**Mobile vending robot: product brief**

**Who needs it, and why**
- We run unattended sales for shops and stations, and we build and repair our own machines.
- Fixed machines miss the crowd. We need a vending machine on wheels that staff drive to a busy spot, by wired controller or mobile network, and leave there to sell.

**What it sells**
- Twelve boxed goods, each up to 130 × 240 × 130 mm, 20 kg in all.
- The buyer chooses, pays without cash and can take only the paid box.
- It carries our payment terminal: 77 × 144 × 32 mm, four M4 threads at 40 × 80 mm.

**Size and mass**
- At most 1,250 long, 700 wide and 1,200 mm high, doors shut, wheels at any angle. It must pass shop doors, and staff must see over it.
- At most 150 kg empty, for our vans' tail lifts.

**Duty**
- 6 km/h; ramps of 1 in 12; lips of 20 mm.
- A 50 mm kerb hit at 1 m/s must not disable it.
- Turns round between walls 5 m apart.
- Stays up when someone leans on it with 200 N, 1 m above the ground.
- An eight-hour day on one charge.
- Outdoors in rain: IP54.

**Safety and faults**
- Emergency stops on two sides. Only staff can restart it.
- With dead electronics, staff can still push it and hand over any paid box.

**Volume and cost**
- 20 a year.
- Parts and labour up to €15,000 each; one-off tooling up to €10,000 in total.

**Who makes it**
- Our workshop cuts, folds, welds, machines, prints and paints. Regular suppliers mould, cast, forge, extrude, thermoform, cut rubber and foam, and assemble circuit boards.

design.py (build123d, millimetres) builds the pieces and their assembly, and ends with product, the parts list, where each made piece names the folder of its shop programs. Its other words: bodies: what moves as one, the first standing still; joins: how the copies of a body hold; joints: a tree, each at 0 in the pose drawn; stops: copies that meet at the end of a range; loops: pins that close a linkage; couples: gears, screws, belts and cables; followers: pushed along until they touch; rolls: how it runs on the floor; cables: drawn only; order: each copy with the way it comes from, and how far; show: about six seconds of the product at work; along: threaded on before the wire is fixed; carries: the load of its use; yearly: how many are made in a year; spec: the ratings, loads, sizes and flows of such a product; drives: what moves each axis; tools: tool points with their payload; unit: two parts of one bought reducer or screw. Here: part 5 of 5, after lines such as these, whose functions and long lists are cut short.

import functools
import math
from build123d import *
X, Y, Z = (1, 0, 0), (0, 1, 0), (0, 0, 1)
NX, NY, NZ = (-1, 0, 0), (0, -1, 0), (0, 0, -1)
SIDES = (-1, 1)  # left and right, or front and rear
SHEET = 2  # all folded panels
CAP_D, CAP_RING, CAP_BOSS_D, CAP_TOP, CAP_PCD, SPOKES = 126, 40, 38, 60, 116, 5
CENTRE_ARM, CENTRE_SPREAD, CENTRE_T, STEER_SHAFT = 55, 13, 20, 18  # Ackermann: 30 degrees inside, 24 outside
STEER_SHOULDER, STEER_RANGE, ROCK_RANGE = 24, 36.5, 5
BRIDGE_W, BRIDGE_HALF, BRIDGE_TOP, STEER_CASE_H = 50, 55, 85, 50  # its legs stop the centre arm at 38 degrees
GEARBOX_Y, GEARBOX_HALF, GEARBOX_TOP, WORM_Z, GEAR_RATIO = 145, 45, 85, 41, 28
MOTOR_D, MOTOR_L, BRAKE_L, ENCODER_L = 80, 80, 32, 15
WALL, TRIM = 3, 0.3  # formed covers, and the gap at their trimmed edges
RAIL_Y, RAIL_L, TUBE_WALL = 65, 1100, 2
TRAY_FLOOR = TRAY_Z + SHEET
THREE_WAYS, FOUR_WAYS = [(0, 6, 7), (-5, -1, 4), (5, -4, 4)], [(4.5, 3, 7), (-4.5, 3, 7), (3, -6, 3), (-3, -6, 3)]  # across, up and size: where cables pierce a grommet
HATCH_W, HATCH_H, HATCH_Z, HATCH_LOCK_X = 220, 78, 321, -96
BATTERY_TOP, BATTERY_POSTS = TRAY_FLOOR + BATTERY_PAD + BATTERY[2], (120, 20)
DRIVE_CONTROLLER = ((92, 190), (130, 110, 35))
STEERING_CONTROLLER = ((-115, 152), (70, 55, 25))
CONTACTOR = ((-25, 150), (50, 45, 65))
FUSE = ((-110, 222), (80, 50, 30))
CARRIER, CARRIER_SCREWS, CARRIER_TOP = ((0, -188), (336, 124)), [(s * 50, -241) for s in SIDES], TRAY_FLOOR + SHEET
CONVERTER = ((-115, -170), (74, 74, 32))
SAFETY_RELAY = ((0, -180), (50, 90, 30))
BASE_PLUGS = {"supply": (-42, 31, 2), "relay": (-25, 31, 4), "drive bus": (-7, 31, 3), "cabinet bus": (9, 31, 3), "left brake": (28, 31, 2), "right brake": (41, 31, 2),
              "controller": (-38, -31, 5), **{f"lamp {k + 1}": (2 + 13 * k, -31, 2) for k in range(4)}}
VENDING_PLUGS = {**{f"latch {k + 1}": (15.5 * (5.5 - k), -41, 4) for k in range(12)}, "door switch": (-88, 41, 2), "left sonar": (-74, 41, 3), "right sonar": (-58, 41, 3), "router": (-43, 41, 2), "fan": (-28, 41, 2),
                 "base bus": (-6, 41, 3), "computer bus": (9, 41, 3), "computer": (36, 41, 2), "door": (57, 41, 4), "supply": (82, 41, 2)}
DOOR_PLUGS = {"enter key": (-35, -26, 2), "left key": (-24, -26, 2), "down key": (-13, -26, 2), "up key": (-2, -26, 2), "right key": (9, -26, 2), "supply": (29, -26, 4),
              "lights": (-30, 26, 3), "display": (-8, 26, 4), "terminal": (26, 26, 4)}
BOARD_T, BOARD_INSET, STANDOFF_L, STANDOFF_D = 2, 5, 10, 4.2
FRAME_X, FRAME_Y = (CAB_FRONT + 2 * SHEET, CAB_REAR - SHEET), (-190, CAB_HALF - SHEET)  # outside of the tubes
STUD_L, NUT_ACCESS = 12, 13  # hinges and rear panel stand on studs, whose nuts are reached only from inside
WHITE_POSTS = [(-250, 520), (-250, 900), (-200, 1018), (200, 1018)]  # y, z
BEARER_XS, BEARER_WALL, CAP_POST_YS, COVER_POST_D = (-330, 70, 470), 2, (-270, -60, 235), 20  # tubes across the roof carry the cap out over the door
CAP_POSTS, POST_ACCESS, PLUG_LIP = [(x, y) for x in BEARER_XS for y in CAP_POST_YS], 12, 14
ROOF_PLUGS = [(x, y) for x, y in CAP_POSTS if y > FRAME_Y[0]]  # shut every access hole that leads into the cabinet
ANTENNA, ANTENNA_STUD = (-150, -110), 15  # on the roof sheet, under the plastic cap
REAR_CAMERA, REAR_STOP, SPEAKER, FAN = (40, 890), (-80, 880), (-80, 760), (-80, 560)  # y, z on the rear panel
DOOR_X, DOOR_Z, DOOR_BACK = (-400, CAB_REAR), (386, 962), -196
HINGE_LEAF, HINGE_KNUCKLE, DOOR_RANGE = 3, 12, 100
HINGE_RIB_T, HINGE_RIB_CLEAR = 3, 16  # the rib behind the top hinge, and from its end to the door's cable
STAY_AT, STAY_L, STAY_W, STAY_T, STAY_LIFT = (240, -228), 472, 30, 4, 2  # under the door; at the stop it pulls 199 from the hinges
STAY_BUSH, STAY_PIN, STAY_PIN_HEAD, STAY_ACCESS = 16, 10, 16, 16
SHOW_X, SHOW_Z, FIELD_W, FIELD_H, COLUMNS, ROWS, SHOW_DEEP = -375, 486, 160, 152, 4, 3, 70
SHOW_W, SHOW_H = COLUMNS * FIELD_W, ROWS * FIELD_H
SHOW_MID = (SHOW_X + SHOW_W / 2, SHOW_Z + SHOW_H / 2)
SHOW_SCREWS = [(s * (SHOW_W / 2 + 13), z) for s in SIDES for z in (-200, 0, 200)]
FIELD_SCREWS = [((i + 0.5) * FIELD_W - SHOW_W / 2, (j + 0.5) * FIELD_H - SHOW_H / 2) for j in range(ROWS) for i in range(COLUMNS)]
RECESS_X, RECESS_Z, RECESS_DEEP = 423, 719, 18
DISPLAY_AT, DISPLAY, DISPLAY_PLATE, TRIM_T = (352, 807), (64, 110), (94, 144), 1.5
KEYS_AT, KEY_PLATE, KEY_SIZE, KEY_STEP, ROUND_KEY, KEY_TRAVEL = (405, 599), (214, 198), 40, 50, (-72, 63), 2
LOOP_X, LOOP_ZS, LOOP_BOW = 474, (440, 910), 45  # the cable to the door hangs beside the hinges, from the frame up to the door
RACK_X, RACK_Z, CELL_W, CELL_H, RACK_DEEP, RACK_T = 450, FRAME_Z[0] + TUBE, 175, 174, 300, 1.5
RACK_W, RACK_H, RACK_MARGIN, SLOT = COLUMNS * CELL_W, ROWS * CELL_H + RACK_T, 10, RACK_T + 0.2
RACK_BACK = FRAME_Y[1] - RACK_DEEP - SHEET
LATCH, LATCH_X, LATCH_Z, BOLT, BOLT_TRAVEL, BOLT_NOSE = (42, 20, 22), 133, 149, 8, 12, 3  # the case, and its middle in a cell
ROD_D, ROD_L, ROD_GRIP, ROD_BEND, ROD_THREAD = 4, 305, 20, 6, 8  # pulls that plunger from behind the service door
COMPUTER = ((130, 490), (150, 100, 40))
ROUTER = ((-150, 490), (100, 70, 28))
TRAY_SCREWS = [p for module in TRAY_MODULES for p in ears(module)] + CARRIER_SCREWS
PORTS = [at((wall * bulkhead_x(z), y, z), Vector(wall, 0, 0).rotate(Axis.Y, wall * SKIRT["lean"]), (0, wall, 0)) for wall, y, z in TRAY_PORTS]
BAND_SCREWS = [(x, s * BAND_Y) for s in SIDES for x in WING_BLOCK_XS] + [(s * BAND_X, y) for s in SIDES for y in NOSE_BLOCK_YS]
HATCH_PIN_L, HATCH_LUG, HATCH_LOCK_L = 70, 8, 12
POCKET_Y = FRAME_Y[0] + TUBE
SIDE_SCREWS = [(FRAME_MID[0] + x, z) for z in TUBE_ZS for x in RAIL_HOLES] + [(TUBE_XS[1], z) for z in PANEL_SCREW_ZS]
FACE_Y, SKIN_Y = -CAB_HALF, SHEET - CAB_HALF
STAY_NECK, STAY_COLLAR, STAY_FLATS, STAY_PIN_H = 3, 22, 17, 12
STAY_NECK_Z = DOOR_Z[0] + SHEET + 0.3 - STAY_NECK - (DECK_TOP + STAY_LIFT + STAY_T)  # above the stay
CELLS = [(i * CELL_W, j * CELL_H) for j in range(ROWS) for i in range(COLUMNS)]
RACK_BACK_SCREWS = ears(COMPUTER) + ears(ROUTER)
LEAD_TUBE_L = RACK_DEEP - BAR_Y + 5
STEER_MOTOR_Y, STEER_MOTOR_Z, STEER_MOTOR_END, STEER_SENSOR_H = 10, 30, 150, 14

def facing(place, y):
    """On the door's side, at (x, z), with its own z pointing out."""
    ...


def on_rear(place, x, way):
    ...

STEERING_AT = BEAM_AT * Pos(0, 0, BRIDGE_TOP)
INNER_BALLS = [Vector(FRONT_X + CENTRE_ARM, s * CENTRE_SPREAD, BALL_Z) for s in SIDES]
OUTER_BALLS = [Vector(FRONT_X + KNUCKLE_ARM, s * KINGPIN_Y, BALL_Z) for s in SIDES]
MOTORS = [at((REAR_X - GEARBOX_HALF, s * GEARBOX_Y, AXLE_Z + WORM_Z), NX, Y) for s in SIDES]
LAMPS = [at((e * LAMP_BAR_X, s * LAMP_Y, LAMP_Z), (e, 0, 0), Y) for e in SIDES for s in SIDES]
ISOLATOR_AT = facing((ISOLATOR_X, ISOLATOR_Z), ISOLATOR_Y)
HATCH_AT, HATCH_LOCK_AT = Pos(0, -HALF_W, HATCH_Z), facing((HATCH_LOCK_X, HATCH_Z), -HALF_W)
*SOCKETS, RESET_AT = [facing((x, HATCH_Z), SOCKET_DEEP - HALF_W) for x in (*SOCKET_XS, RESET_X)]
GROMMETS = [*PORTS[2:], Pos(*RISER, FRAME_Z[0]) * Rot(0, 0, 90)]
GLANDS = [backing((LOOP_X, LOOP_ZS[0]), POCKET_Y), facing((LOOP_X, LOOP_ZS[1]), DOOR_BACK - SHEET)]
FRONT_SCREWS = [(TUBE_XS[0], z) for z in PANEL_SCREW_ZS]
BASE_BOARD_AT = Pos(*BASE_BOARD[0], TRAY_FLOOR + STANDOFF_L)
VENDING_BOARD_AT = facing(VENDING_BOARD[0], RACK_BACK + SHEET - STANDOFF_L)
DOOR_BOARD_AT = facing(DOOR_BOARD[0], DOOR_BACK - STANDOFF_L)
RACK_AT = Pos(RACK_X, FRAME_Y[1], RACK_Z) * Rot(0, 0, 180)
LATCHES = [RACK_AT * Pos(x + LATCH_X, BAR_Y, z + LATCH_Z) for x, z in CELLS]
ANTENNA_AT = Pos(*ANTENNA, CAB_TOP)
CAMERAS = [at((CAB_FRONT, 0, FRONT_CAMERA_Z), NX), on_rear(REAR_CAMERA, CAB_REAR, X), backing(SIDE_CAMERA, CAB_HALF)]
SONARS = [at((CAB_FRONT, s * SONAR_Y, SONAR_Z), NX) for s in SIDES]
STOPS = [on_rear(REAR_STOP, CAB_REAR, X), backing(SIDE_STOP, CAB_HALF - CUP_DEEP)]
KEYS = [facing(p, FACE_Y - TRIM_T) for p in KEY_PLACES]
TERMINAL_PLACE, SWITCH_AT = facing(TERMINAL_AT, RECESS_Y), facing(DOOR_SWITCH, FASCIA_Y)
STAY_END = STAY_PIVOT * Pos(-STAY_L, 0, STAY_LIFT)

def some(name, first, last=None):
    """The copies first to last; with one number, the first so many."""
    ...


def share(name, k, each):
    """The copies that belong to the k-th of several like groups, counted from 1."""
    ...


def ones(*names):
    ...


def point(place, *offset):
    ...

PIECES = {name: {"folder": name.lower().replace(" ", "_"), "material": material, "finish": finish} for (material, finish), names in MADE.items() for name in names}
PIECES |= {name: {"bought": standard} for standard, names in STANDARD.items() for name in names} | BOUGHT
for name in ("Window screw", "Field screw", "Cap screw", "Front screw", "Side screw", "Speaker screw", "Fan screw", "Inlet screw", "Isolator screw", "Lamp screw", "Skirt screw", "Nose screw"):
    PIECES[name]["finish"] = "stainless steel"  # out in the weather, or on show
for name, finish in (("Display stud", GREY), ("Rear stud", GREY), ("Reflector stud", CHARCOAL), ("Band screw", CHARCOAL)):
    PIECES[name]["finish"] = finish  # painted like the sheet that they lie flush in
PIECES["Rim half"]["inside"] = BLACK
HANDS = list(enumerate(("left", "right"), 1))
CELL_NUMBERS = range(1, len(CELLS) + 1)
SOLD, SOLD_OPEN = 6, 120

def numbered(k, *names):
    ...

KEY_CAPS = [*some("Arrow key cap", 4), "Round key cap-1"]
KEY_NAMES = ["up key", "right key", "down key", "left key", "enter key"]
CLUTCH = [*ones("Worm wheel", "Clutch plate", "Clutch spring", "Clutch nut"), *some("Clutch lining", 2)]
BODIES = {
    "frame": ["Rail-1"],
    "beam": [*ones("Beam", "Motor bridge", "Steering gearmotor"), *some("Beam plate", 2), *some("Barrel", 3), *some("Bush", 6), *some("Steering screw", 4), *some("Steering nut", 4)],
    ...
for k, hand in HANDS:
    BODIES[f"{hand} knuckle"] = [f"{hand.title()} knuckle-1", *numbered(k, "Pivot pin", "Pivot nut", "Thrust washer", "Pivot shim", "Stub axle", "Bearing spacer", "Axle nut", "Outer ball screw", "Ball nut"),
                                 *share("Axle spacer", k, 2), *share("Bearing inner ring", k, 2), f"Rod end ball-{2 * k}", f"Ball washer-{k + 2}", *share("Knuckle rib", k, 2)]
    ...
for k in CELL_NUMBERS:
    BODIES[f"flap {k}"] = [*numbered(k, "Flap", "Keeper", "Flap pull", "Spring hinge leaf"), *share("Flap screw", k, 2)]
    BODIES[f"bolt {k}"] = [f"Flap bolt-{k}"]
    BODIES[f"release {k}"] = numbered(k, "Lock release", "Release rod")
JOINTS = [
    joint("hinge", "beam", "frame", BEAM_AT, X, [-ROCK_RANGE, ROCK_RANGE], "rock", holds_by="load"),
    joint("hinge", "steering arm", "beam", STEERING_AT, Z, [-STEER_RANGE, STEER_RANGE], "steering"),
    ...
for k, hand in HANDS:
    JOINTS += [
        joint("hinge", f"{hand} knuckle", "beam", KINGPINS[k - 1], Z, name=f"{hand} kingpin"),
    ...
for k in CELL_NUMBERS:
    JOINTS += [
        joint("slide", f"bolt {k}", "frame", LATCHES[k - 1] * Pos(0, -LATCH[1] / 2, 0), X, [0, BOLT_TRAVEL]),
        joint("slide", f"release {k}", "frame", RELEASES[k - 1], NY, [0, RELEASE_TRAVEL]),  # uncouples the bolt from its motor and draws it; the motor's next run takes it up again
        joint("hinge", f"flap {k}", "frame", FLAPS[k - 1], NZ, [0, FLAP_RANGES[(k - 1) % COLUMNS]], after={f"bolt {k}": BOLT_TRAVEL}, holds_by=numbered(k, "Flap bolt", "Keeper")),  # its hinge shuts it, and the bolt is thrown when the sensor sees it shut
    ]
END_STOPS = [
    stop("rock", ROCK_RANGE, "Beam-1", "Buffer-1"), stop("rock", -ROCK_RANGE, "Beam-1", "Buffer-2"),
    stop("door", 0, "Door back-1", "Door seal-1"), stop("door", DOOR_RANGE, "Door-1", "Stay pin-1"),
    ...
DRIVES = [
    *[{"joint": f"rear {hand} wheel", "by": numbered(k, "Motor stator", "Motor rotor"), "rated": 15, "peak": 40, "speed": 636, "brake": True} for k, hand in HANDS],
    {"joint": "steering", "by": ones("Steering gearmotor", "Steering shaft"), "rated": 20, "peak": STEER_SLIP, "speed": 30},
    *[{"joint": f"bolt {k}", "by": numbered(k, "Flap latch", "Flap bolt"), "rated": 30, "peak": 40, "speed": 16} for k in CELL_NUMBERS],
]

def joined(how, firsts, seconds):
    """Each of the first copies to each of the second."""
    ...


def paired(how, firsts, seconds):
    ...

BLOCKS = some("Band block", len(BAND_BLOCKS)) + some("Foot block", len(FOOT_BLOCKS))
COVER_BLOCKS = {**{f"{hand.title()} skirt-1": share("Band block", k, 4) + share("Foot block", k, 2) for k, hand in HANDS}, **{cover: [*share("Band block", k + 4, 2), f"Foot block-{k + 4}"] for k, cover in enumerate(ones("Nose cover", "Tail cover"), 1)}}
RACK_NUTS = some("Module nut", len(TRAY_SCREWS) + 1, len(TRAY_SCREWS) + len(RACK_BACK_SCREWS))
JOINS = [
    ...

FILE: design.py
    *joined("press", some("Strap nut", 4) + some("Module nut", len(TRAY_SCREWS)), ["Tray-1"]), *joined("press", RACK_NUTS, ["Rack back-1"]), *joined("press", some("Carrier stud", 4), ["Carrier-1"]),
    *joined("press", some("Window nut", 8), ["Door-1"]), *joined("press", some("Lip nut", 8), ["Door back-1"]), *[j for k in (1, 2) for j in joined("press", share("Showcase nut", k, 3), [f"Showcase side-{k}"])],
    *joined("press", some("Rear stud", 6), ["Rear panel-1"]), *joined("press", some("Display stud", 4), ["Display plate-1"]), *joined("press", [*some("Reflector stud", 4), "Stay nut-1"], ["Deck-1"]),
    *paired("press", some("Insert", len(BLOCKS)), BLOCKS),  # melted in hot
    *[j for cover, blocks in COVER_BLOCKS.items() for j in joined("glue", blocks, [cover])], ["Socket box-1", "Left skirt-1", "glue"], ["Hatch pin-1", "Socket box-1", "glue"],
    *joined("glue", [*some("Mount ring", 6), "Riser ring-1", *some("Deck seal", 2)], ["Deck-1"]), *joined("glue", some("Bay seal", 2) + some("Foot seal", 2), ["Tray-1"]),
    *joined("weld", [*some("Mount cross", 3), *some("Rack cross", 2), "Cabinet floor-1"], some("Cabinet rail", 2)),
    *joined("weld", ones("Front post", "Rear post", "Loop pocket"), ["Cabinet rail-1", "Cabinet rail-3"]), *joined("weld", numbered(2, "Front post", "Rear post"), ["Cabinet rail-2", "Cabinet rail-4"]),
    *joined("weld", [*some("Roof cross", 3), *ones("Roof sheet", "Front roof")], some("Cabinet rail", 3, 4)),
    *joined("weld", ["Roof cross-4"], some("Front post", 2)), *joined("weld", some("Roof bearer", len(BEARER_XS)), ["Roof sheet-1"]),
    *[j for k in (1, 2) for j in joined("weld", [f"Seam backing-{k}"], [f"Cabinet rail-{k}", f"Cabinet rail-{k + 2}", f"Front post-{k}"])],
    *joined("weld", some("Divider", COLUMNS + 1), [*some("Shelf", ROWS), *ones("Rack floor", "Rack back", "Right panel")]),
    *paired("weld", some("Keeper", len(CELLS)), some("Flap", len(CELLS))), *paired("glue", some("Flap pull", len(CELLS)), some("Flap", len(CELLS))),
    *joined("glue", some("Lead tube", len(CELLS)), ["Rack back-1"]), *joined("glue", some("Flap seal", COLUMNS), ["Right panel-1"]), *joined("glue", ["Front seal-1"], some("Front post", 2)),
    *joined("weld", some("Latch bar", ROWS), ["Divider-1", f"Divider-{COLUMNS + 1}"]),
    *[j for k, shelf in enumerate(["Rack floor-1", *some("Shelf", ROWS - 1)], 1) for j in joined("rests", share("Goods box", k, COLUMNS), [shelf])],
    *joined("glue", some("Frame post", len(WHITE_POSTS)), ["White frame-1"]), *joined("glue", some("Cap post", len(CAP_POSTS)), ["Roof cap-1"]),
    ["Battery pad-1", "Battery-1", "glue"], ["Door seal-1", "Fascia-1", "glue"], ["Stop cup-1", "Right panel-1", "glue"], ["Display gasket-1", "Display-1", "glue"],
    *paired("glue", some("Camera lens", len(CAMERAS)), some("Camera", len(CAMERAS))),  # by the camera's maker
    *paired("glue", [*some("Head lamp lens", 2), *some("Tail lamp lens", 2), "Card mouth-1", *some("Cell lamp", len(CELLS))], [*some("Lamp body", 4), "Payment terminal-1", *some("Flap latch", len(CELLS))]),  # by their makers
    *paired("glue", some("Release rod", len(CELLS)), some("Lock release", len(CELLS))),  # medium threadlocker
    *joined("glue", ["Window tape-1"], ones("Door", "Window")), *joined("glue", [*some("Light strip", ROWS + 1), "Back seal-1"], ["Door back-1"]),
    *joined("weld", [*ones("Terminal recess", "Door floor"), *some("Showcase side", 2), *some("Showcase sill", 2)], ["Door-1"]), *joined("weld", ["Hinge rib-1"], ones("Door", "Terminal recess")),
]


def put(names, way=None, travel=30, **more):
    return {"put": [names] if isinstance(names, str) else names, **({} if way is None else {"from": list(way), "travel": travel}), **more}


def built(name, steps, way=None, travel=30, **more):
    """A group that is built aside and then put in."""
    return [{"group": name, "steps": steps}, put(f"@{name}", way, travel, **more)]


def against(way):
    return tuple(-v for v in way)


def fitting(parts, nut, way, travel=50):
    """A panel fitting from outside and its nut from inside."""
    return [put(parts, way, travel), put(nut, against(way), travel)]


def board_steps(k, board, way):
    return [put(board, way, 20), put(share("Board screw", k, 4), way, 12)]


def wheel_steps(k, out):
    tyre = [put(f"Tyre-{k}"), put(f"Rim half-{2 * k - 1}", against(out), 50), put(f"Rim half-{2 * k}", out, 50)]
    return [*built(f"wheel {k}", tyre, out, 110), put(share("Wheel screw", k, 6), out, 50), put(f"Wheel cap-{k}", out, 40), put(share("Cap screw", k, SPOKES), out, 30)]


def front_corner_steps(k, hand, out):
    def bearing(n):
        return numbered(n, "Bearing inner ring", "Bearing outer ring")

    along = tuple((OUTER_BALLS[k - 1] - INNER_BALLS[k - 1]).normalized())
    tie = [put(f"Tie rod-{k}")]
    for n, way in ((2 * k - 1, against(along)), (2 * k, along)):
        tie += [put(f"Jam nut-{n}", way, 25), put(numbered(n, "Rod end", "Rod end ball"), way, 20)]
    hub = [put(f"Front hub-{k}"), put(bearing(2 * k - 1), against(out), 20), put(f"Bearing spacer-{k}", out, 45), put(bearing(2 * k), out, 20)]
    return [*built(f"{hand} knuckle", [put(f"{hand.title()} knuckle-1"), put(share("Knuckle rib", k, 2), against(out), 40), put(f"Stub axle-{k}", against(out), 140)], out, 50),
            put(numbered(k, "Thrust washer", "Pivot shim"), against(out), 45), put(f"Pivot pin-{k}", Z, 95), put(f"Pivot nut-{k}", NZ, 25),
            *built(f"{hand} tie rod", tie, X, 40), put([f"Ball washer-{k}", f"Ball washer-{k + 2}"], X, 40), put(f"Inner ball screw-{k}", NZ, 45), put(f"Outer ball screw-{k}", Z, 35), put(f"Ball nut-{k}", NZ, 20),
            put(f"Axle spacer-{2 * k - 1}", out, 90), *built(f"{hand} hub", hub, out, 85), put(f"Axle spacer-{2 * k}", out, 35), put(f"Axle nut-{k}", out, 30), *wheel_steps(k, out)]


def rear_corner_steps(k, out):
    gearmotor = [*numbered(k, "Gearbox case", "Gearbox output", "Gearbox input", "Motor housing", "Motor stator", "Motor rotor", "Brake coil", "Brake plate", "Brake disc", "Encoder", "Freewheel spindle"), *share("Gearbox bearing", k, 2), *share("Gearbox seal", k, 2)]
    return [put(gearmotor, out, 150), put(share("Gearbox screw", k, 4), Z, 25), put(f"Drive key-{k}", X, 10), put(f"Rear hub-{k}", out, 55), put(f"Hub washer-{k}", out, 10), put(f"Hub screw-{k}", out, 25), *wheel_steps(k + 2, out)]


BASE_FRAME_STEPS = [
    put(some("Rail", 2)), *built("tray", [put("Tray-1"), put(some("Strap nut", 4) + some("Module nut", len(TRAY_SCREWS)), NZ, 10)], Z, 30),
    put([*some("End tie", 2), *ones("Front lug", "Rear lug")], Z, 30), put(some("Post", 10), Z, 30), put("Motor beam-1", Z, 100), put(some("Lamp bar", 2), Z, 45),
    put("Isolator plate-1", NY, 15), put(some("Rail", 3, 4), X, RAIL_L + 10), put(some("Cross tube", 3), Z, 30), put(some("Mount boss", 6), Z, 35),
    *[put(f"Rivet nut-{k}", path=[[0, 0, 15], [0, s * 60, 0]]) for k, s in enumerate(SIDES, 1)], put(some("Rivet nut", 3, 8), Z, 15), put(some("Buffer", 2), Z, 15),
]
AXLE_STEPS = [
    put("Beam-1"), put("Barrel-1", NY, 30), put("Barrel-2", Y, 30), put("Barrel-3", X, 50), put("Beam plate-1", Z, 20), put("Beam plate-2", NZ, 20), put("Motor bridge-1", Z, 20),
    put(["Bush-1", "Bush-3"], Z, 20), put(["Bush-2", "Bush-4"], NZ, 20), put("Bush-5", X, 20), put("Bush-6", NX, 20),
    put([*ones("Steering gearmotor", "Steering shaft"), *CLUTCH], Z, 45), put(some("Steering screw", 4), Z, 70), put(some("Steering nut", 4), NZ, 12),
    put("Centre arm-1", path=[[0, 0, -CENTRE_T - 1], [60, 0, 0]]), put("Arm washer-1", X, 90), put("Arm screw-1", path=[[0, 0, -17], [-40, 0, 0]]),
]
BAY_STEPS = [
    put(some("Bay seal", 2), Z, 270), put(some("Foot seal", 2), NZ, 15),
    *[put(name, port.z_axis.direction, 10) for name, port in zip(some("End grommet", 2) + some("Grommet", 2), PORTS)],
    *built("battery", [put("Battery-1"), put("Battery pad-1", NZ, 10), put(some("Battery strap", 2), Z, 190)], NY, 420), put(some("Strap screw", 4), Z, 15),
    put(ones("Steering controller", "Contactor"), Y, 200), put(ones("Drive controller", "Fuse block"), Y, 180),
    *built("carrier", [put("Carrier-1"), put(some("Carrier stud", 4), NZ, 15), put(share("Standoff", 1, 4), Z, 15), *board_steps(1, "Base board-1", Z), put(ones("Converter", "Safety relay"), Z, 20), put(some("Carrier nut", 4), Z, 50)], NY, 180),
    *[put([f"Module screw-{k}" for k, (_, y) in enumerate(TRAY_SCREWS, 1) if s * y > 0], path=[[0, 0, 100], [0, s * 200, 0]]) for s in SIDES],
    put(ones("Isolator", "Isolator key"), NY, 55), put(some("Isolator screw", 2), NY, 15),
    *[step for k, (lens, way) in enumerate(zip(some("Head lamp lens", 2) + some("Tail lamp lens", 2), (NX, NX, X, X)), 1) for step in (put([f"Lamp body-{k}", lens], way, 20), put(share("Lamp screw", k, 2), against(way), 12))],
]
HATCH_STEPS = [
    put("Socket box-1"), *fitting(ones("Charge socket", "Controller socket"), some("Panel nut", 2), NY, 70), *fitting(ones("Reset key", "Reset key cap"), "Panel nut-13", NY, 70), put("Freewheel lever-1", NY, 50),
    *built("hatch", [put("Hatch-1"), put(ones("Hatch lock", "Hatch lock plug"), NY, 20), put("Hatch lock nut-1", Y, 15), put("Hatch lock cam-1", Y, 10)],
           turn={"at": point(HATCH_AT, 0.6 - HATCH_W / 2, WALL, 0), "axis": list(NZ), "angle": 5}, path=[[14, -1.3, 0], [0, -30, 0]]),
    put("Hatch pin-1", Z, HATCH_PIN_L + 15),
]


def cover_steps(cover, inward):
    steps = [put(cover)]
    for name in COVER_BLOCKS[cover]:
        steps += built(name.lower(), [put(name), put(f"Insert-{BLOCKS.index(name) + 1}", Z if name.startswith("Band") else NZ, 10)], inward, 40)
    return steps


COVER_STEPS = [
    *built("deck", [put("Deck-1"), put(some("Reflector stud", 4), Z, 25), put(["Stay nut-1", *some("Deck seal", 2)], NZ, 10), put([*some("Mount ring", 6), "Riser ring-1"], Z, 15)], Z, 30), put(some("Deck screw", 6), Z, 20),
    *built("left skirt", [*cover_steps("Left skirt-1", Y), *built("socket box", HATCH_STEPS, Y, 30)], NY, 80), *built("right skirt", cover_steps("Right skirt-1", NY), Y, 80),
    *built("nose", cover_steps("Nose cover-1", X), NX, 60), *built("tail", cover_steps("Tail cover-1", NX), X, 60),
    put(some("Skirt screw", 4) + some("Nose screw", 2), NZ, 20), put(some("Band screw", len(BAND_SCREWS)), Z, 20), put(some("Corner reflector", 4), NZ, 30), put(some("Reflector nut", 4), NZ, 35),
    *[put(name, Z, 20) for name in ones("Stay washer", "Stay", "Stay bush", "Stay pivot screw")],
]
SIDE_NUTS = len(SIDE_SCREWS + FRONT_SCREWS)
CABINET_FRAME_STEPS = [
    put("Cabinet floor-1"), put(some("Cabinet rail", 2), Z, 30), put(some("Mount cross", 3) + some("Rack cross", 2), Z, 35), put(some("Front post", 2) + some("Rear post", 2), Z, 30), put("Loop pocket-1", NY, 30),
    put("Roof cross-4", NX, 30), put(some("Cabinet rail", 3, 4), Z, 30), put("Seam backing-1", NY, 15), put("Seam backing-2", Y, 15), put(some("Roof cross", 3), Z, 35),
    put("Roof sheet-1", Z, 30), put("Front roof-1", Z, 110), put(some("Roof bearer", len(BEARER_XS)), Z, 30), put("Grommet-3", Z, 10), put(some("Rivet nut", 9, 10), Z, 15),
    put(share("Frame nut", 1, SIDE_NUTS), NY, 15), put(share("Frame nut", 2, SIDE_NUTS), Y, 15),
]


def flap_steps(k):
    flap = [put(f"Flap-{k}"), put(f"Keeper-{k}", NY, 10), put(f"Flap pull-{k}", NY, 10), put(numbered(k, "Spring hinge", "Spring hinge leaf"), Y, 15), put(share("Flap screw", k, 2), NY, 40)]
    return built(f"flap {k}", flap, Y, 50, aside={f"Flap bolt-{k}": [BOLT_TRAVEL, 0, 0]})


RACK_STEPS = [
    put(["Rack floor-1", *some("Shelf", ROWS)]), put(some("Divider", COLUMNS + 1), NY, RACK_DEEP + 10), put(some("Latch bar", ROWS), X, RACK_W + 30), put("Right panel-1", Y, 20),
    *built("rack back", [put("Rack back-1"), put(RACK_NUTS, Y, 10), put(share("Standoff", 2, 4), NY, 15)], NY, 60), put(some("Flap seal", COLUMNS), Y, 10),
    *[put(numbered(k, "Flap latch", "Flap bolt", "Lock release", "Cell lamp"), path=[[0, 0, -15], [0, 55, 0]]) for k in CELL_NUMBERS], put(some("Latch screw", 2 * len(CELLS)), Y, 55), put(some("Lead tube", len(CELLS)), NY, LEAD_TUBE_L + 10),
    put(some("Release rod", len(CELLS)), NY, ROD_L), put(some("Goods box", len(CELLS)), Y, RACK_DEEP), *[step for k in CELL_NUMBERS for step in flap_steps(k)], put(some("Hinge rivet", 2 * len(CELLS)), Y, 20),
    *fitting(["Camera-3", "Camera lens-3"], "Panel nut-5", Y), put("Stop cup-1", Y, 25), *fitting(["Stop button-2", "Stop head-2"], "Panel nut-7", Y),
    put(["Grille-2", "Filter mat-2"], Y, 20), put(some("Inlet screw", 4), Y, 25), put(some("Inlet nut", 4), NY, 15),
]
CABINET_STEPS = [
    *built("cabinet frame", CABINET_FRAME_STEPS, Z, 30), put(some("Mount washer", 6), Z, 30), put(some("Mount screw", 6), Z, 55), *fitting("Gland-1", "Gland nut-1", Y, 30),
    *fitting("Antenna-1", "Antenna nut-1", Z, 30), put("Front seal-1", NX, 10),
    *built("sensor strip", [put("Sensor strip-1"), *fitting(["Camera-1", "Camera lens-1"], "Panel nut-3", NX), *fitting(some("Sonar", 2), some("Sonar nut", 2), NX)], NX, 150),
    put("Front panel-1", NX, 150), put(some("Front screw", 4), NY, 15), put(some("Front screw", 5, 8), Y, 15),
    *built("fascia", [put("Fascia-1"), put("Door seal-1", NY, 10), put("Strike-1", NX, 20), put(some("Strike screw", 2), X, 15),
                      *fitting(ones("Door switch", "Switch plunger"), "Switch nut-1", NY)], NY, 45), put(some("Side screw", len(SIDE_SCREWS)), NY, 15),
    *built("white frame", [put("White frame-1"), put(some("Frame post", len(WHITE_POSTS)), X, 150)], path=[[0, 0, 8], [-160, 0, 0]]), put(some("Post screw", len(WHITE_POSTS)), X, 25),
    *built("roof cap", [put("Roof cap-1"), put(some("Cap post", len(CAP_POSTS)), NZ, 110)], Z, 110),
    *[put(some("Post screw", len(WHITE_POSTS) + 1, len(WHITE_POSTS) + len(CAP_POSTS))[k :: len(CAP_POST_YS)], path=[[0, 0, -100], [0, y, 0]]) for k, y in enumerate((-60, 400, 100))],
    put(some("Roof plug", len(ROOF_PLUGS)), NZ, 15),
    *built("rear panel", [put("Rear panel-1"), put(some("Rear stud", 6), X, 15), *fitting(["Camera-2", "Camera lens-2"], "Panel nut-4", X), *fitting(["Stop button-1", "Stop head-1"], "Panel nut-6", X), put(ones("Grille", "Filter mat"), X, 20),
                          put(ones("Speaker", "Fan"), NX, 20), put("Fan guard-1", NX, 10), put(some("Speaker screw", 4) + some("Fan screw", 4), X, 55), put(some("Rear nut", 8), NX, 15)], X, 60),
    put(share("Post nut", 2, 6), NX, 30),
    *built("rack", RACK_STEPS, Y, RACK_DEEP + 60), put(share("Side screw", 2, len(SIDE_SCREWS)), Y, 15), put(some("Rack screw", 2), Z, 20),
    *board_steps(2, "Vending board-1", NY), put(ones("Computer", "Router"), NY, 30), put(some("Module screw", len(TRAY_SCREWS) + 1, len(TRAY_SCREWS) + len(RACK_BACK_SCREWS)), NY, 12),
]
DOOR_STEPS = [
    put("Door-1"), put(some("Window nut", 8), Y, 100), put("Terminal recess-1", NY, 30),
    *[step for k in (1, 2) for step in built(f"showcase side {k}", [put(f"Showcase side-{k}"), put(share("Showcase nut", k, 3), NY, 10)], Y, 100)], put(some("Showcase sill", 2), Y, 100), put("Door floor-1", Y, 100), put("Hinge rib-1", Y, 100),
    put("Window tape-1", NY, 10), put("Window-1", NY, 20), put(some("Window bush", 8), NY, 10), put(some("Window screw", 8), NY, 15),
    put(ones("Door lock", "Door lock plug"), NY, 30), put("Door lock nut-1", Y, 25), put("Door lock cam-1", path=[[0, 1, 0], [32, 0, 0], [0, 80, 0]]),
    *built("display plate", [put("Display plate-1"), put(some("Display stud", 4), NY, 15)], NY, 15), *built("display", [put("Display-1"), put("Display gasket-1", NY, 10)], Y, 20), put(some("Display nut", 4), Y, 15),
    put(ones("Payment terminal", "Card mouth"), NY, 30), put(some("Terminal screw", 4), Y, 15),
    put("Key plate-1", NY, 10), *[put([body, cap], NY, 40) for body, cap in zip([*some("Arrow key", 4), "Round key-1"], KEY_CAPS)], put(some("Panel nut", 8, 12), Y, 35),
    put("Key cross-1", NY, 20), put(some("Key cross screw", 2), Y, 15),
    *built("inner panel", [put("Inner panel-1"), put("Diffuser-1", Y, 10), put(some("Field bush", len(FIELD_SCREWS)), Y, 10), put(some("Field screw", len(FIELD_SCREWS)), NY, 15), put(some("Field nut", len(FIELD_SCREWS)), Y, 10)], Y, 30),
    put(some("Inner panel screw", len(SHOW_SCREWS)), Y, 12),
    *[put(numbered(k, "Hinge frame leaf", "Hinge door leaf"), X, 15) for k in (1, 2, 3)], put(some("Hinge nut", 6), NX, 15),
    put("Stay pin-1", path=[[-STAY_PIN_HEAD, 0, 0], [0, 0, -15]]),
    *built("door back", [put("Door back-1"), put(some("Lip nut", 4), Z, 10), put(some("Lip nut", 5, 8), NZ, 10), put([*share("Standoff", 3, 4), *some("Light strip", ROWS + 1), "Back seal-1"], NY, 15),
                         *fitting("Gland-2", "Gland nut-2", NY, 20), *board_steps(3, "Door board-1", NY)],
           turn={"at": [DOOR_X[1] - 3, DOOR_BACK, DOOR_Z[0]], "axis": list(NZ), "angle": 3}, path=[[-STUD_L, 0, 0], [0, 60, 0]]),
    put(some("Door back screw", 4), NZ, 12), put(some("Door back screw", 5, 8), Z, 12),
]
ORDER = [
    *BASE_FRAME_STEPS,
    *built("front axle", AXLE_STEPS, path=[[0, 0, 6], [0, -300, 0]]), put(numbered(3, "Thrust washer", "Pivot shim"), NZ, 75), put("Pivot pin-3", X, 95), put("Pivot nut-3", NX, 25),
    *[step for (k, hand), out in zip(HANDS, (NY, Y)) for step in (*front_corner_steps(k, hand, out), *rear_corner_steps(k, out))],
    *BAY_STEPS, *COVER_STEPS, *CABINET_STEPS,
    *built("door", DOOR_STEPS, path=[[15, 0, 0], [0, -110, 0]]), put(share("Post nut", 1, 6), path=[[-50, 0, 0], [0, -150, 0]]),  # through the fascia's window, with the door swung open
    put("Stay end screw-1", NZ, 30),
]


# ---------------------------------------------------------------- Cables
# Plugs, and the ties that hold the bundles to rails and rack, aren't drawn
RED_CORE, BLACK_CORE, SIGNAL = "red plastic", "black rubber", "grey plastic"


def lead(d, finish, *corners, on="frame"):
    """A cable through the corners, which are rounded to five diameters; a corner on another body is (body, point)."""
    bodies = [c[0] if isinstance(c, tuple) and isinstance(c[0], str) else on for c in corners]
    points = [Vector(c[1] if isinstance(c, tuple) and isinstance(c[0], str) else c) for c in corners]
    legs = [b - a for a, b in zip(points, points[1:])]
    ways = [leg.normalized() for leg in legs]
    through = [(bodies[0], points[0], ways[0])]
    for k in range(1, len(legs)):
        room = [leg.length * (0.95 if end else 0.49) for leg, end in ((legs[k - 1], k == 1), (legs[k], k == len(legs) - 1))]
        back = min(5 * d * math.tan(math.radians(ways[k - 1].get_angle(ways[k]) / 2)) + 1, *room)
        through += [(bodies[k], points[k] - ways[k - 1] * back, ways[k - 1]), (bodies[k], points[k] + ways[k] * back, ways[k])]
    through.append((bodies[-1], points[-1], ways[-1]))
    return {"d": d, "finish": finish, "through": [[body, list(p), list(way)] for body, p, way in through]}


def to_y(p, y):
    return Vector(p.X, y, p.Z)


def to_z(p, z):
    return Vector(p.X, p.Y, z)


def arch(d, finish, a, b, z):
    """Between two terminals that face up."""
    return lead(d, finish, a, to_z(a, z), to_z(b, z), b)


def span(d, finish, a, b, y, on="frame"):
    """Between two terminals that face across the robot."""
    return lead(d, finish, a, to_y(a, y), to_y(b, y), b, on=on)


def spot(place, *offset):
    return Vector(point(place, *offset))


def terminals(module, names, place=None):
    """The terminals of a module, evenly along its strip."""
    (length, width, height), place = module[1], place or Pos(*module[0], TRAY_FLOOR)
    return {name: spot(place, (length - 8) * ((k + 0.5) / len(names) - 0.5), 8 - width / 2, height + 6) for k, name in enumerate(names)}


def sockets(place, plugs):
    return {name: spot(place, u, v, BOARD_T) for name, (u, v, _) in plugs.items()}

def make_cables():
    drive = terminals(DRIVE_CONTROLLER, ["plus", "steering bus", "torque off", "inhibit", "bus", "left encoder", "left motor", "minus", "right motor", "right encoder"])
    steer = terminals(STEERING_CONTROLLER, ["sensor", "motor", "minus", "plus", "battery bus", "bus"])
    contactor = terminals(CONTACTOR, ["steering", "fuses", "in", "coil", "mirror", "out"])
    fuse = terminals(FUSE, ["battery", "charger", "converter", "steering minus", "steering plus", "board", "isolator", "minus", "steering feed", "switched"])
    converter = terminals(CONVERTER, ["in", "out"], Pos(*CONVERTER[0], CARRIER_TOP))
    relay = terminals(SAFETY_RELAY, ["reset", "coil", "feedback", "torque off", "board", "stops"], Pos(*SAFETY_RELAY[0], CARRIER_TOP))
    computer = terminals(COMPUTER, ["network", "bus", "supply", "front camera", "speaker", "side camera", "rear camera"], facing(COMPUTER[0], RACK_BACK))
    router = terminals(ROUTER, ["antenna", "supply", "network"], facing(ROUTER[0], RACK_BACK))
    base, vending, door = sockets(BASE_BOARD_AT, BASE_PLUGS), sockets(VENDING_BOARD_AT, VENDING_PLUGS), sockets(DOOR_BOARD_AT, DOOR_PLUGS)
    plus, minus = (Vector(s * BATTERY_POSTS[0], BATTERY_POSTS[1], BATTERY_TOP + 11.5) for s in SIDES)
    front, rear, *motor_ports = (spot(port) for port in PORTS)
    low, high = BATTERY_TOP + 12, BATTERY_TOP + 21  # two levels between the battery and the upper rails
    studs = [spot(ISOLATOR_AT, s * 8, 4, -42) for s in SIDES]

    cables = [
        lead(7, RED_CORE, plus, to_z(fuse["battery"], plus.Z), fuse["battery"]),
        lead(7, BLACK_CORE, minus, to_z(drive["minus"], minus.Z), drive["minus"]),
        lead(4, BLACK_CORE, minus + (-5, 0, 0), (80, 20, minus.Z - 5), (20, 130, minus.Z - 8), to_z(fuse["minus"], 260), fuse["minus"]),
        lead(7, RED_CORE, fuse["isolator"], to_z(fuse["isolator"], high), (-70, 4.5, high), rear + (-110, 4.5, 3), rear + (60, 4.5, 3), to_z(studs[1], rear.Z + 3), studs[1]),
        lead(7, RED_CORE, contactor["in"], to_z(contactor["in"], low), (-10, -4.5, low), rear + (-80, -4.5, 3), rear + (60, -4.5, 3), to_z(studs[0], rear.Z + 3), studs[0]),
        arch(7, RED_CORE, contactor["out"], drive["plus"], 245),
        arch(5, RED_CORE, contactor["fuses"], fuse["switched"], 225),
        arch(5, RED_CORE, contactor["steering"], fuse["steering feed"], 215),
        arch(3.5, RED_CORE, fuse["steering plus"], steer["plus"], 185),
        arch(3.5, BLACK_CORE, fuse["steering minus"], steer["minus"], 185),
        arch(5, BLACK_CORE, fuse["converter"], converter["in"], high),
        arch(4, BLACK_CORE, fuse["board"], base["supply"], low - 5),
        arch(4, SIGNAL, base["relay"], relay["board"], 190),
        arch(4, SIGNAL, relay["coil"], contactor["coil"], low - 5),
        arch(3, SIGNAL, relay["feedback"], contactor["mirror"], low),
        arch(4, SIGNAL, relay["torque off"], drive["torque off"], high),
        arch(4, SIGNAL, Vector(-BATTERY_POSTS[0], 60, BATTERY_TOP), steer["battery bus"], high + 2),
        arch(4, SIGNAL, base["drive bus"], drive["bus"], low),
        arch(4, SIGNAL, drive["steering bus"], steer["bus"], 200),
    ]
    (charge, control), reset = (spot(place, 0, 0, -22) for place in SOCKETS), spot(RESET_AT, 0, 0, -32)
    cables += [
        lead(5, BLACK_CORE, charge, to_y(charge, -195), (-100, -110, high), to_z(fuse["charger"], high), fuse["charger"]),
        lead(3, SIGNAL, charge + (6, 0, 0), to_y(charge, -195) + (6, 0, 0), (10, -110, low), to_z(drive["inhibit"], low), drive["inhibit"]),
        lead(4, SIGNAL, control, to_y(control, -200), (base["controller"].X, -200, 220), to_z(base["controller"], 170), base["controller"]),
        lead(3, SIGNAL, reset, to_y(reset, -200), (relay["reset"].X, -200, 230), to_z(relay["reset"], 190), relay["reset"]),
    ]
    for (_, hand), place, port, s in zip(HANDS, MOTORS, motor_ports, SIDES):
        for d, finish, along, radius, across, lift, end in ((7, BLACK_CORE, 50, MOTOR_D / 2 - 1, 0, 6, drive[f"{hand} motor"]), (3.5, BLACK_CORE, MOTOR_L + 20, 38, -5, -1, base[f"{hand} brake"]),
                                                            (3.5, SIGNAL, MOTOR_L + BRAKE_L + 5, 24, 5, -4, drive[f"{hand} encoder"])):
            start = spot(place, 0, 0, along) + (0, across, math.sqrt(radius**2 - across**2))
            level = port.Z + lift
            near = abs(end.Y - port.Y) < 40
            turn = [Vector(end.X, start.Y, level)] if near else [Vector(end.X, start.Y, level), to_z(end, level)]
            rise = [to_z(start, level)] if start.X > port.X + 20 else [start + (0, 0, 18), Vector(port.X + 38, start.Y, level - 38), Vector(port.X + 38, start.Y, level)]
            cables.append(lead(d, finish, start, *rise, *turn, end))
    motor_end, sensor = spot(STEERING_AT, STEER_MOTOR_END, STEER_MOTOR_Y, STEER_MOTOR_Z), spot(STEERING_AT, 0, 0, STEER_CASE_H + STEER_SENSOR_H)
    for d, finish, start, corner, across, end in ((5, BLACK_CORE, motor_end, motor_end + (35, 0, 0), 4.5, steer["motor"]), (3.5, SIGNAL, sensor, to_z(sensor, front.Z + 25), -4.5, steer["sensor"])):
        cables.append(lead(d, finish, ("beam", start), ("beam", corner), front + (-35, across, 3), Vector(end.X - 22, across, front.Z + 3), Vector(end.X - 22, 50, high - 2), Vector(end.X - 10, end.Y, high - 4), to_z(end, 240), end))
    for k, place in enumerate(LAMPS):
        start, port, end = spot(place), (front, rear)[k // 2], base[f"lamp {k + 1}"]
        inward, through = Vector(-math.copysign(1, start.X), 0, 0), port + (0, 3 * SIDES[k % 2], -6)
        cables.append(lead(3, BLACK_CORE, start, start + inward * 30, Vector(start.X + inward.X * 70, 30 * SIDES[k % 2], low), through - inward * 50, through + inward * (24 + 6 * (k % 2)), Vector(end.X + inward.X * -15, -110, low), to_z(end, 250), end))

    def rising(start, way, level):
        """From the bay up through the deck."""
        return start, to_z(start, level), to_z(spot(GROMMETS[2], *THREE_WAYS[way][:2], 0), level)

    rear_stop, side_stop = (spot(place, 0, 0, -45) for place in STOPS)
    for way, (d, finish, start, end) in enumerate(((7, BLACK_CORE, converter["out"], vending["supply"]), (4, SIGNAL, base["cabinet bus"], vending["base bus"]))):
        corners = rising(start, way, high)
        cables.append(lead(d, finish, *corners, to_z(corners[-1], 560), to_y(end, corners[-1].Y), end))
    corners = rising(relay["stops"], 2, low)
    cables += [
        lead(4, "yellow plastic", *corners, to_z(corners[-1], 780), (380, rear_stop.Y, rear_stop.Z - 4), rear_stop + (0, 0, -4)),
        lead(4, "yellow plastic", rear_stop + (0, 0, 4), rear_stop + (-100, 0, 4), to_y(side_stop, rear_stop.Y), side_stop),
    ]

    for k, (place, (_, z)) in enumerate(zip(LATCHES, CELLS), 1):
        cables.append(span(4, BLACK_CORE, spot(place), vending[f"latch {k}"], RACK_BACK - 38 - 5 * z / CELL_H))
    stud = spot(ANTENNA_AT, 0, 0, -ANTENNA_STUD)
    cables += [
        span(4, BLACK_CORE, vending["computer"], computer["supply"], -90), span(4, SIGNAL, vending["computer bus"], computer["bus"], -85),
        span(4, BLACK_CORE, vending["router"], router["supply"], -78), span(5, "blue plastic", router["network"], computer["network"], -95),
        lead(5, BLACK_CORE, stud, to_z(stud, 700), to_y(router["antenna"], stud.Y), router["antenna"]),
    ]
    for d, finish, start, turn_x, level, end in ((4, BLACK_CORE, spot(CAMERAS[0], 0, 0, -26), -455, -130, computer["front camera"]), (4, BLACK_CORE, spot(SONARS[0], 0, 0, -26), -445, -85, vending["left sonar"]),
                                                 (4, BLACK_CORE, spot(SONARS[1], 0, 0, -26), -480, -72, vending["right sonar"]), (4, BLACK_CORE, spot(CAMERAS[1], 0, 0, -26), 475, -100, computer["rear camera"]),
                                                 (3, BLACK_CORE, spot(on_rear(SPEAKER, FRAME_X[1], NX), 0, 0, 36), 430, -125, computer["speaker"])):
        cables.append(lead(d, finish, start, (turn_x, start.Y, start.Z), (turn_x, level, start.Z), to_y(end, level), end))
    fan = spot(on_rear(FAN, FRAME_X[1], NX), 0, 0, 12) + (0, -40, 25)
    cables += [
        span(4, BLACK_CORE, spot(CAMERAS[2], 0, 0, -26), computer["side camera"], -140),
        span(3, BLACK_CORE, fan, vending["fan"], -146),
        span(3, SIGNAL, spot(SWITCH_AT, 0, 0, -36), vending["door switch"], -120),
    ]

    inside, (below, above) = DOOR_BACK - 56, (spot(place) for place in GLANDS)
    fixed, swung = to_y(below, POCKET_Y - 26), to_y(above, DOOR_BACK + 24)
    past_rib = (RECESS_X - SHEET - HINGE_RIB_CLEAR, inside, above.Z)
    loop = lead(6, BLACK_CORE, door["supply"], to_y(door["supply"], inside), past_rib, to_y(above, inside), swung, swung - (0, 0, 19), on="door")
    loop["through"].append(["frame", list((fixed + swung) / 2 - (LOOP_BOW, 0, 0)), list(NZ)])
    loop["through"] += lead(6, BLACK_CORE, fixed + (0, 0, 19), fixed, to_y(below, -100), (330, -100, 660), to_y(vending["door"], -100), vending["door"])["through"]
    cables += [loop, *[span(3, BLACK_CORE, spot(place, 0, 0, -32), door[name], DOOR_BACK - 38, "door") for name, place in zip(KEY_NAMES, KEYS)],
               span(4, BLACK_CORE, spot(TERMINAL_PLACE), door["terminal"], DOOR_BACK - 42, "door"), span(4, SIGNAL, spot(facing(DISPLAY_AT, SKIN_Y), 0, 0, -14), door["display"], DOOR_BACK - 42, "door")]
    strips = {s: [Vector(SHOW_MID[0] + s * SHOW_W / 2, DOOR_BACK - SHEET - 1.8, SHOW_Z + k * FIELD_H) for k in range(ROWS + 1)] for s in SIDES}
    for k, s in zip(range(ROWS), (-1, 1, -1)):
        a, b = strips[s][k : k + 2]
        cables.append(lead(3, BLACK_CORE, a, a + (s * 14, -1, 0), b + (s * 14, -1, 0), b, on="door"))
    feed = strips[1][-1]
    return [*cables, lead(3, BLACK_CORE, feed, feed + (40, -1, 0), (feed.X + 45, DOOR_BACK - 36, 860), to_y(door["lights"], DOOR_BACK - 36), door["lights"], on="door")]


product = {
    "name": "Mobile vending robot",
    "yearly": 20,
    "pieces": PIECES,
    "bodies": BODIES,
    "joins": JOINS,
    "joints": JOINTS,
    "stops": END_STOPS,
    "loops": [{"between": [f"{hand} tie rod", f"{hand} knuckle"], "at": list(OUTER_BALLS[k - 1]), "axis": list(Z)} for k, hand in HANDS]
    + [{"between": ["door", "stay"], "type": "slot", "at": point(STAY_END, 0, 0, STAY_T + STAY_NECK_Z + STAY_NECK / 2), "axis": list(Z), "along": list(X)}],
    "followers": [{"joint": "door switch", "between": ["Switch plunger-1", "Door back-1"], "toward": 1}],
    "couples": [{"follows": f"{hand} rotor", "drive": f"rear {hand} wheel", "ratio": GEAR_RATIO, "between": numbered(k, "Gearbox input", "Gearbox output"), "unit": True} for k, hand in HANDS],
    "rolls": {"along": list(NX), "wheels": [[f"{end} {hand} wheel", f"Tyre-{k + first}"] for end, first in (("front", 0), ("rear", 2)) for k, hand in HANDS]},
    "drives": DRIVES,
    "tools": [{"on": "Shelf-1", "at": point(RACK_AT, RACK_W / 2, RACK_DEEP / 2, CELL_H + RACK_T), "payload_kg": 20}],
    # Pack rail, 25.6 V, 60 A: battery, MIDI fuse, isolator, contactor, back by the black cores; 10 mm2.
    #   Wheel motors, 26 A peak each: drive controller, three cores of 2.5 mm2 in a sleeve. Their encoders: drive controller, grey leads.
    #   Steering motor, 6 A peak: steering controller behind a 7.5 A fuse, 2 x 0.75 mm2. Its angle sensor: steering controller, grey lead.
    # Control rail, 25.6 V, 3 A fuse, ahead of the contactor: base board and safety relay.
    #   Brakes, 0.5 A each: base board's two outputs, fed through a contact of the safety relay. Lamps, 0.06 A each: base board.
    #   Stop buttons: in series on both channels of the safety relay, yellow lead; it drops the contactor's coil, the drives' torque and the brakes.
    #   It comes back only by the reset key behind the locked hatch, and only if the contactor's mirror contact says that it has opened.
    #   The switches of the freewheel spindles lie in the encoders' leads and bar driving.
    #   Wired controller: socket behind the hatch, to the base board. Charger: socket behind the hatch, 10 A fuse; its plug bars the drive controller.
    # 12 V rail, 10 A, from the converter (10 A fuse) up the riser to the vending board; it stays on after a stop.
    #   Flap locks, 0.35 A each, fan and sonars: each on its own fused socket of the vending board, which reads the flaps' sensors and the door switch.
    #   Cell lamps, 0.02 A each: in the locks, on the line that opens them. Only the paid cell glows; if it isn't opened in 30 s it locks again and the sale is refunded.
    #   Computer, 1.7 A, and router, 0.4 A: fused sockets of the vending board. Cameras (USB, 5 V) and loudspeaker: computer. Antenna: router.
    #   Door loop, 2.3 A: door board, which reads the keys and feeds display, payment terminal and light strips.
    # CAN: battery, steering controller, drive controller, base board, vending board, computer and door board; grey leads.
    "cables": make_cables(),
    "order": ORDER,
    "show": [
        {"move": {"roll": 700}, "seconds": 1.2},
        {"move": {"steering": STEER_RANGE}, "seconds": 0.6},
        {"move": {"steering": -STEER_RANGE}, "seconds": 0.9},
        {"move": {"steering": 0, "roll": 1000}, "seconds": 0.7},
        {"move": {"enter key": KEY_TRAVEL}, "seconds": 0.2},
        {"move": {"enter key": 0, f"bolt {SOLD}": BOLT_TRAVEL}, "seconds": 0.75},
        {"move": {f"flap {SOLD}": SOLD_OPEN}, "seconds": 0.7},
        {"move": {f"flap {SOLD}": 0}, "seconds": 0.5},
        {"move": {f"bolt {SOLD}": 0, "door lock": 90}, "seconds": 0.75},
        {"move": {"door": DOOR_RANGE}, "seconds": 1.2},
    ],
    "carries": [{"on": ["Rack floor-1", *some("Shelf", ROWS - 1)], "newtons": 200}],
    "spec": {
        "size": [1140, 610, 1070],
        "grams": 120000,
        "volts": 25.6,
        "watts": 90,
        "run_hours": 8,
        "ip": 54,  # door, door back, flaps, front and battery bay have foam seals, the roof's holes plugs, and both air openings filters; the sealant in the panels' laps and seams isn't drawn
    },
}
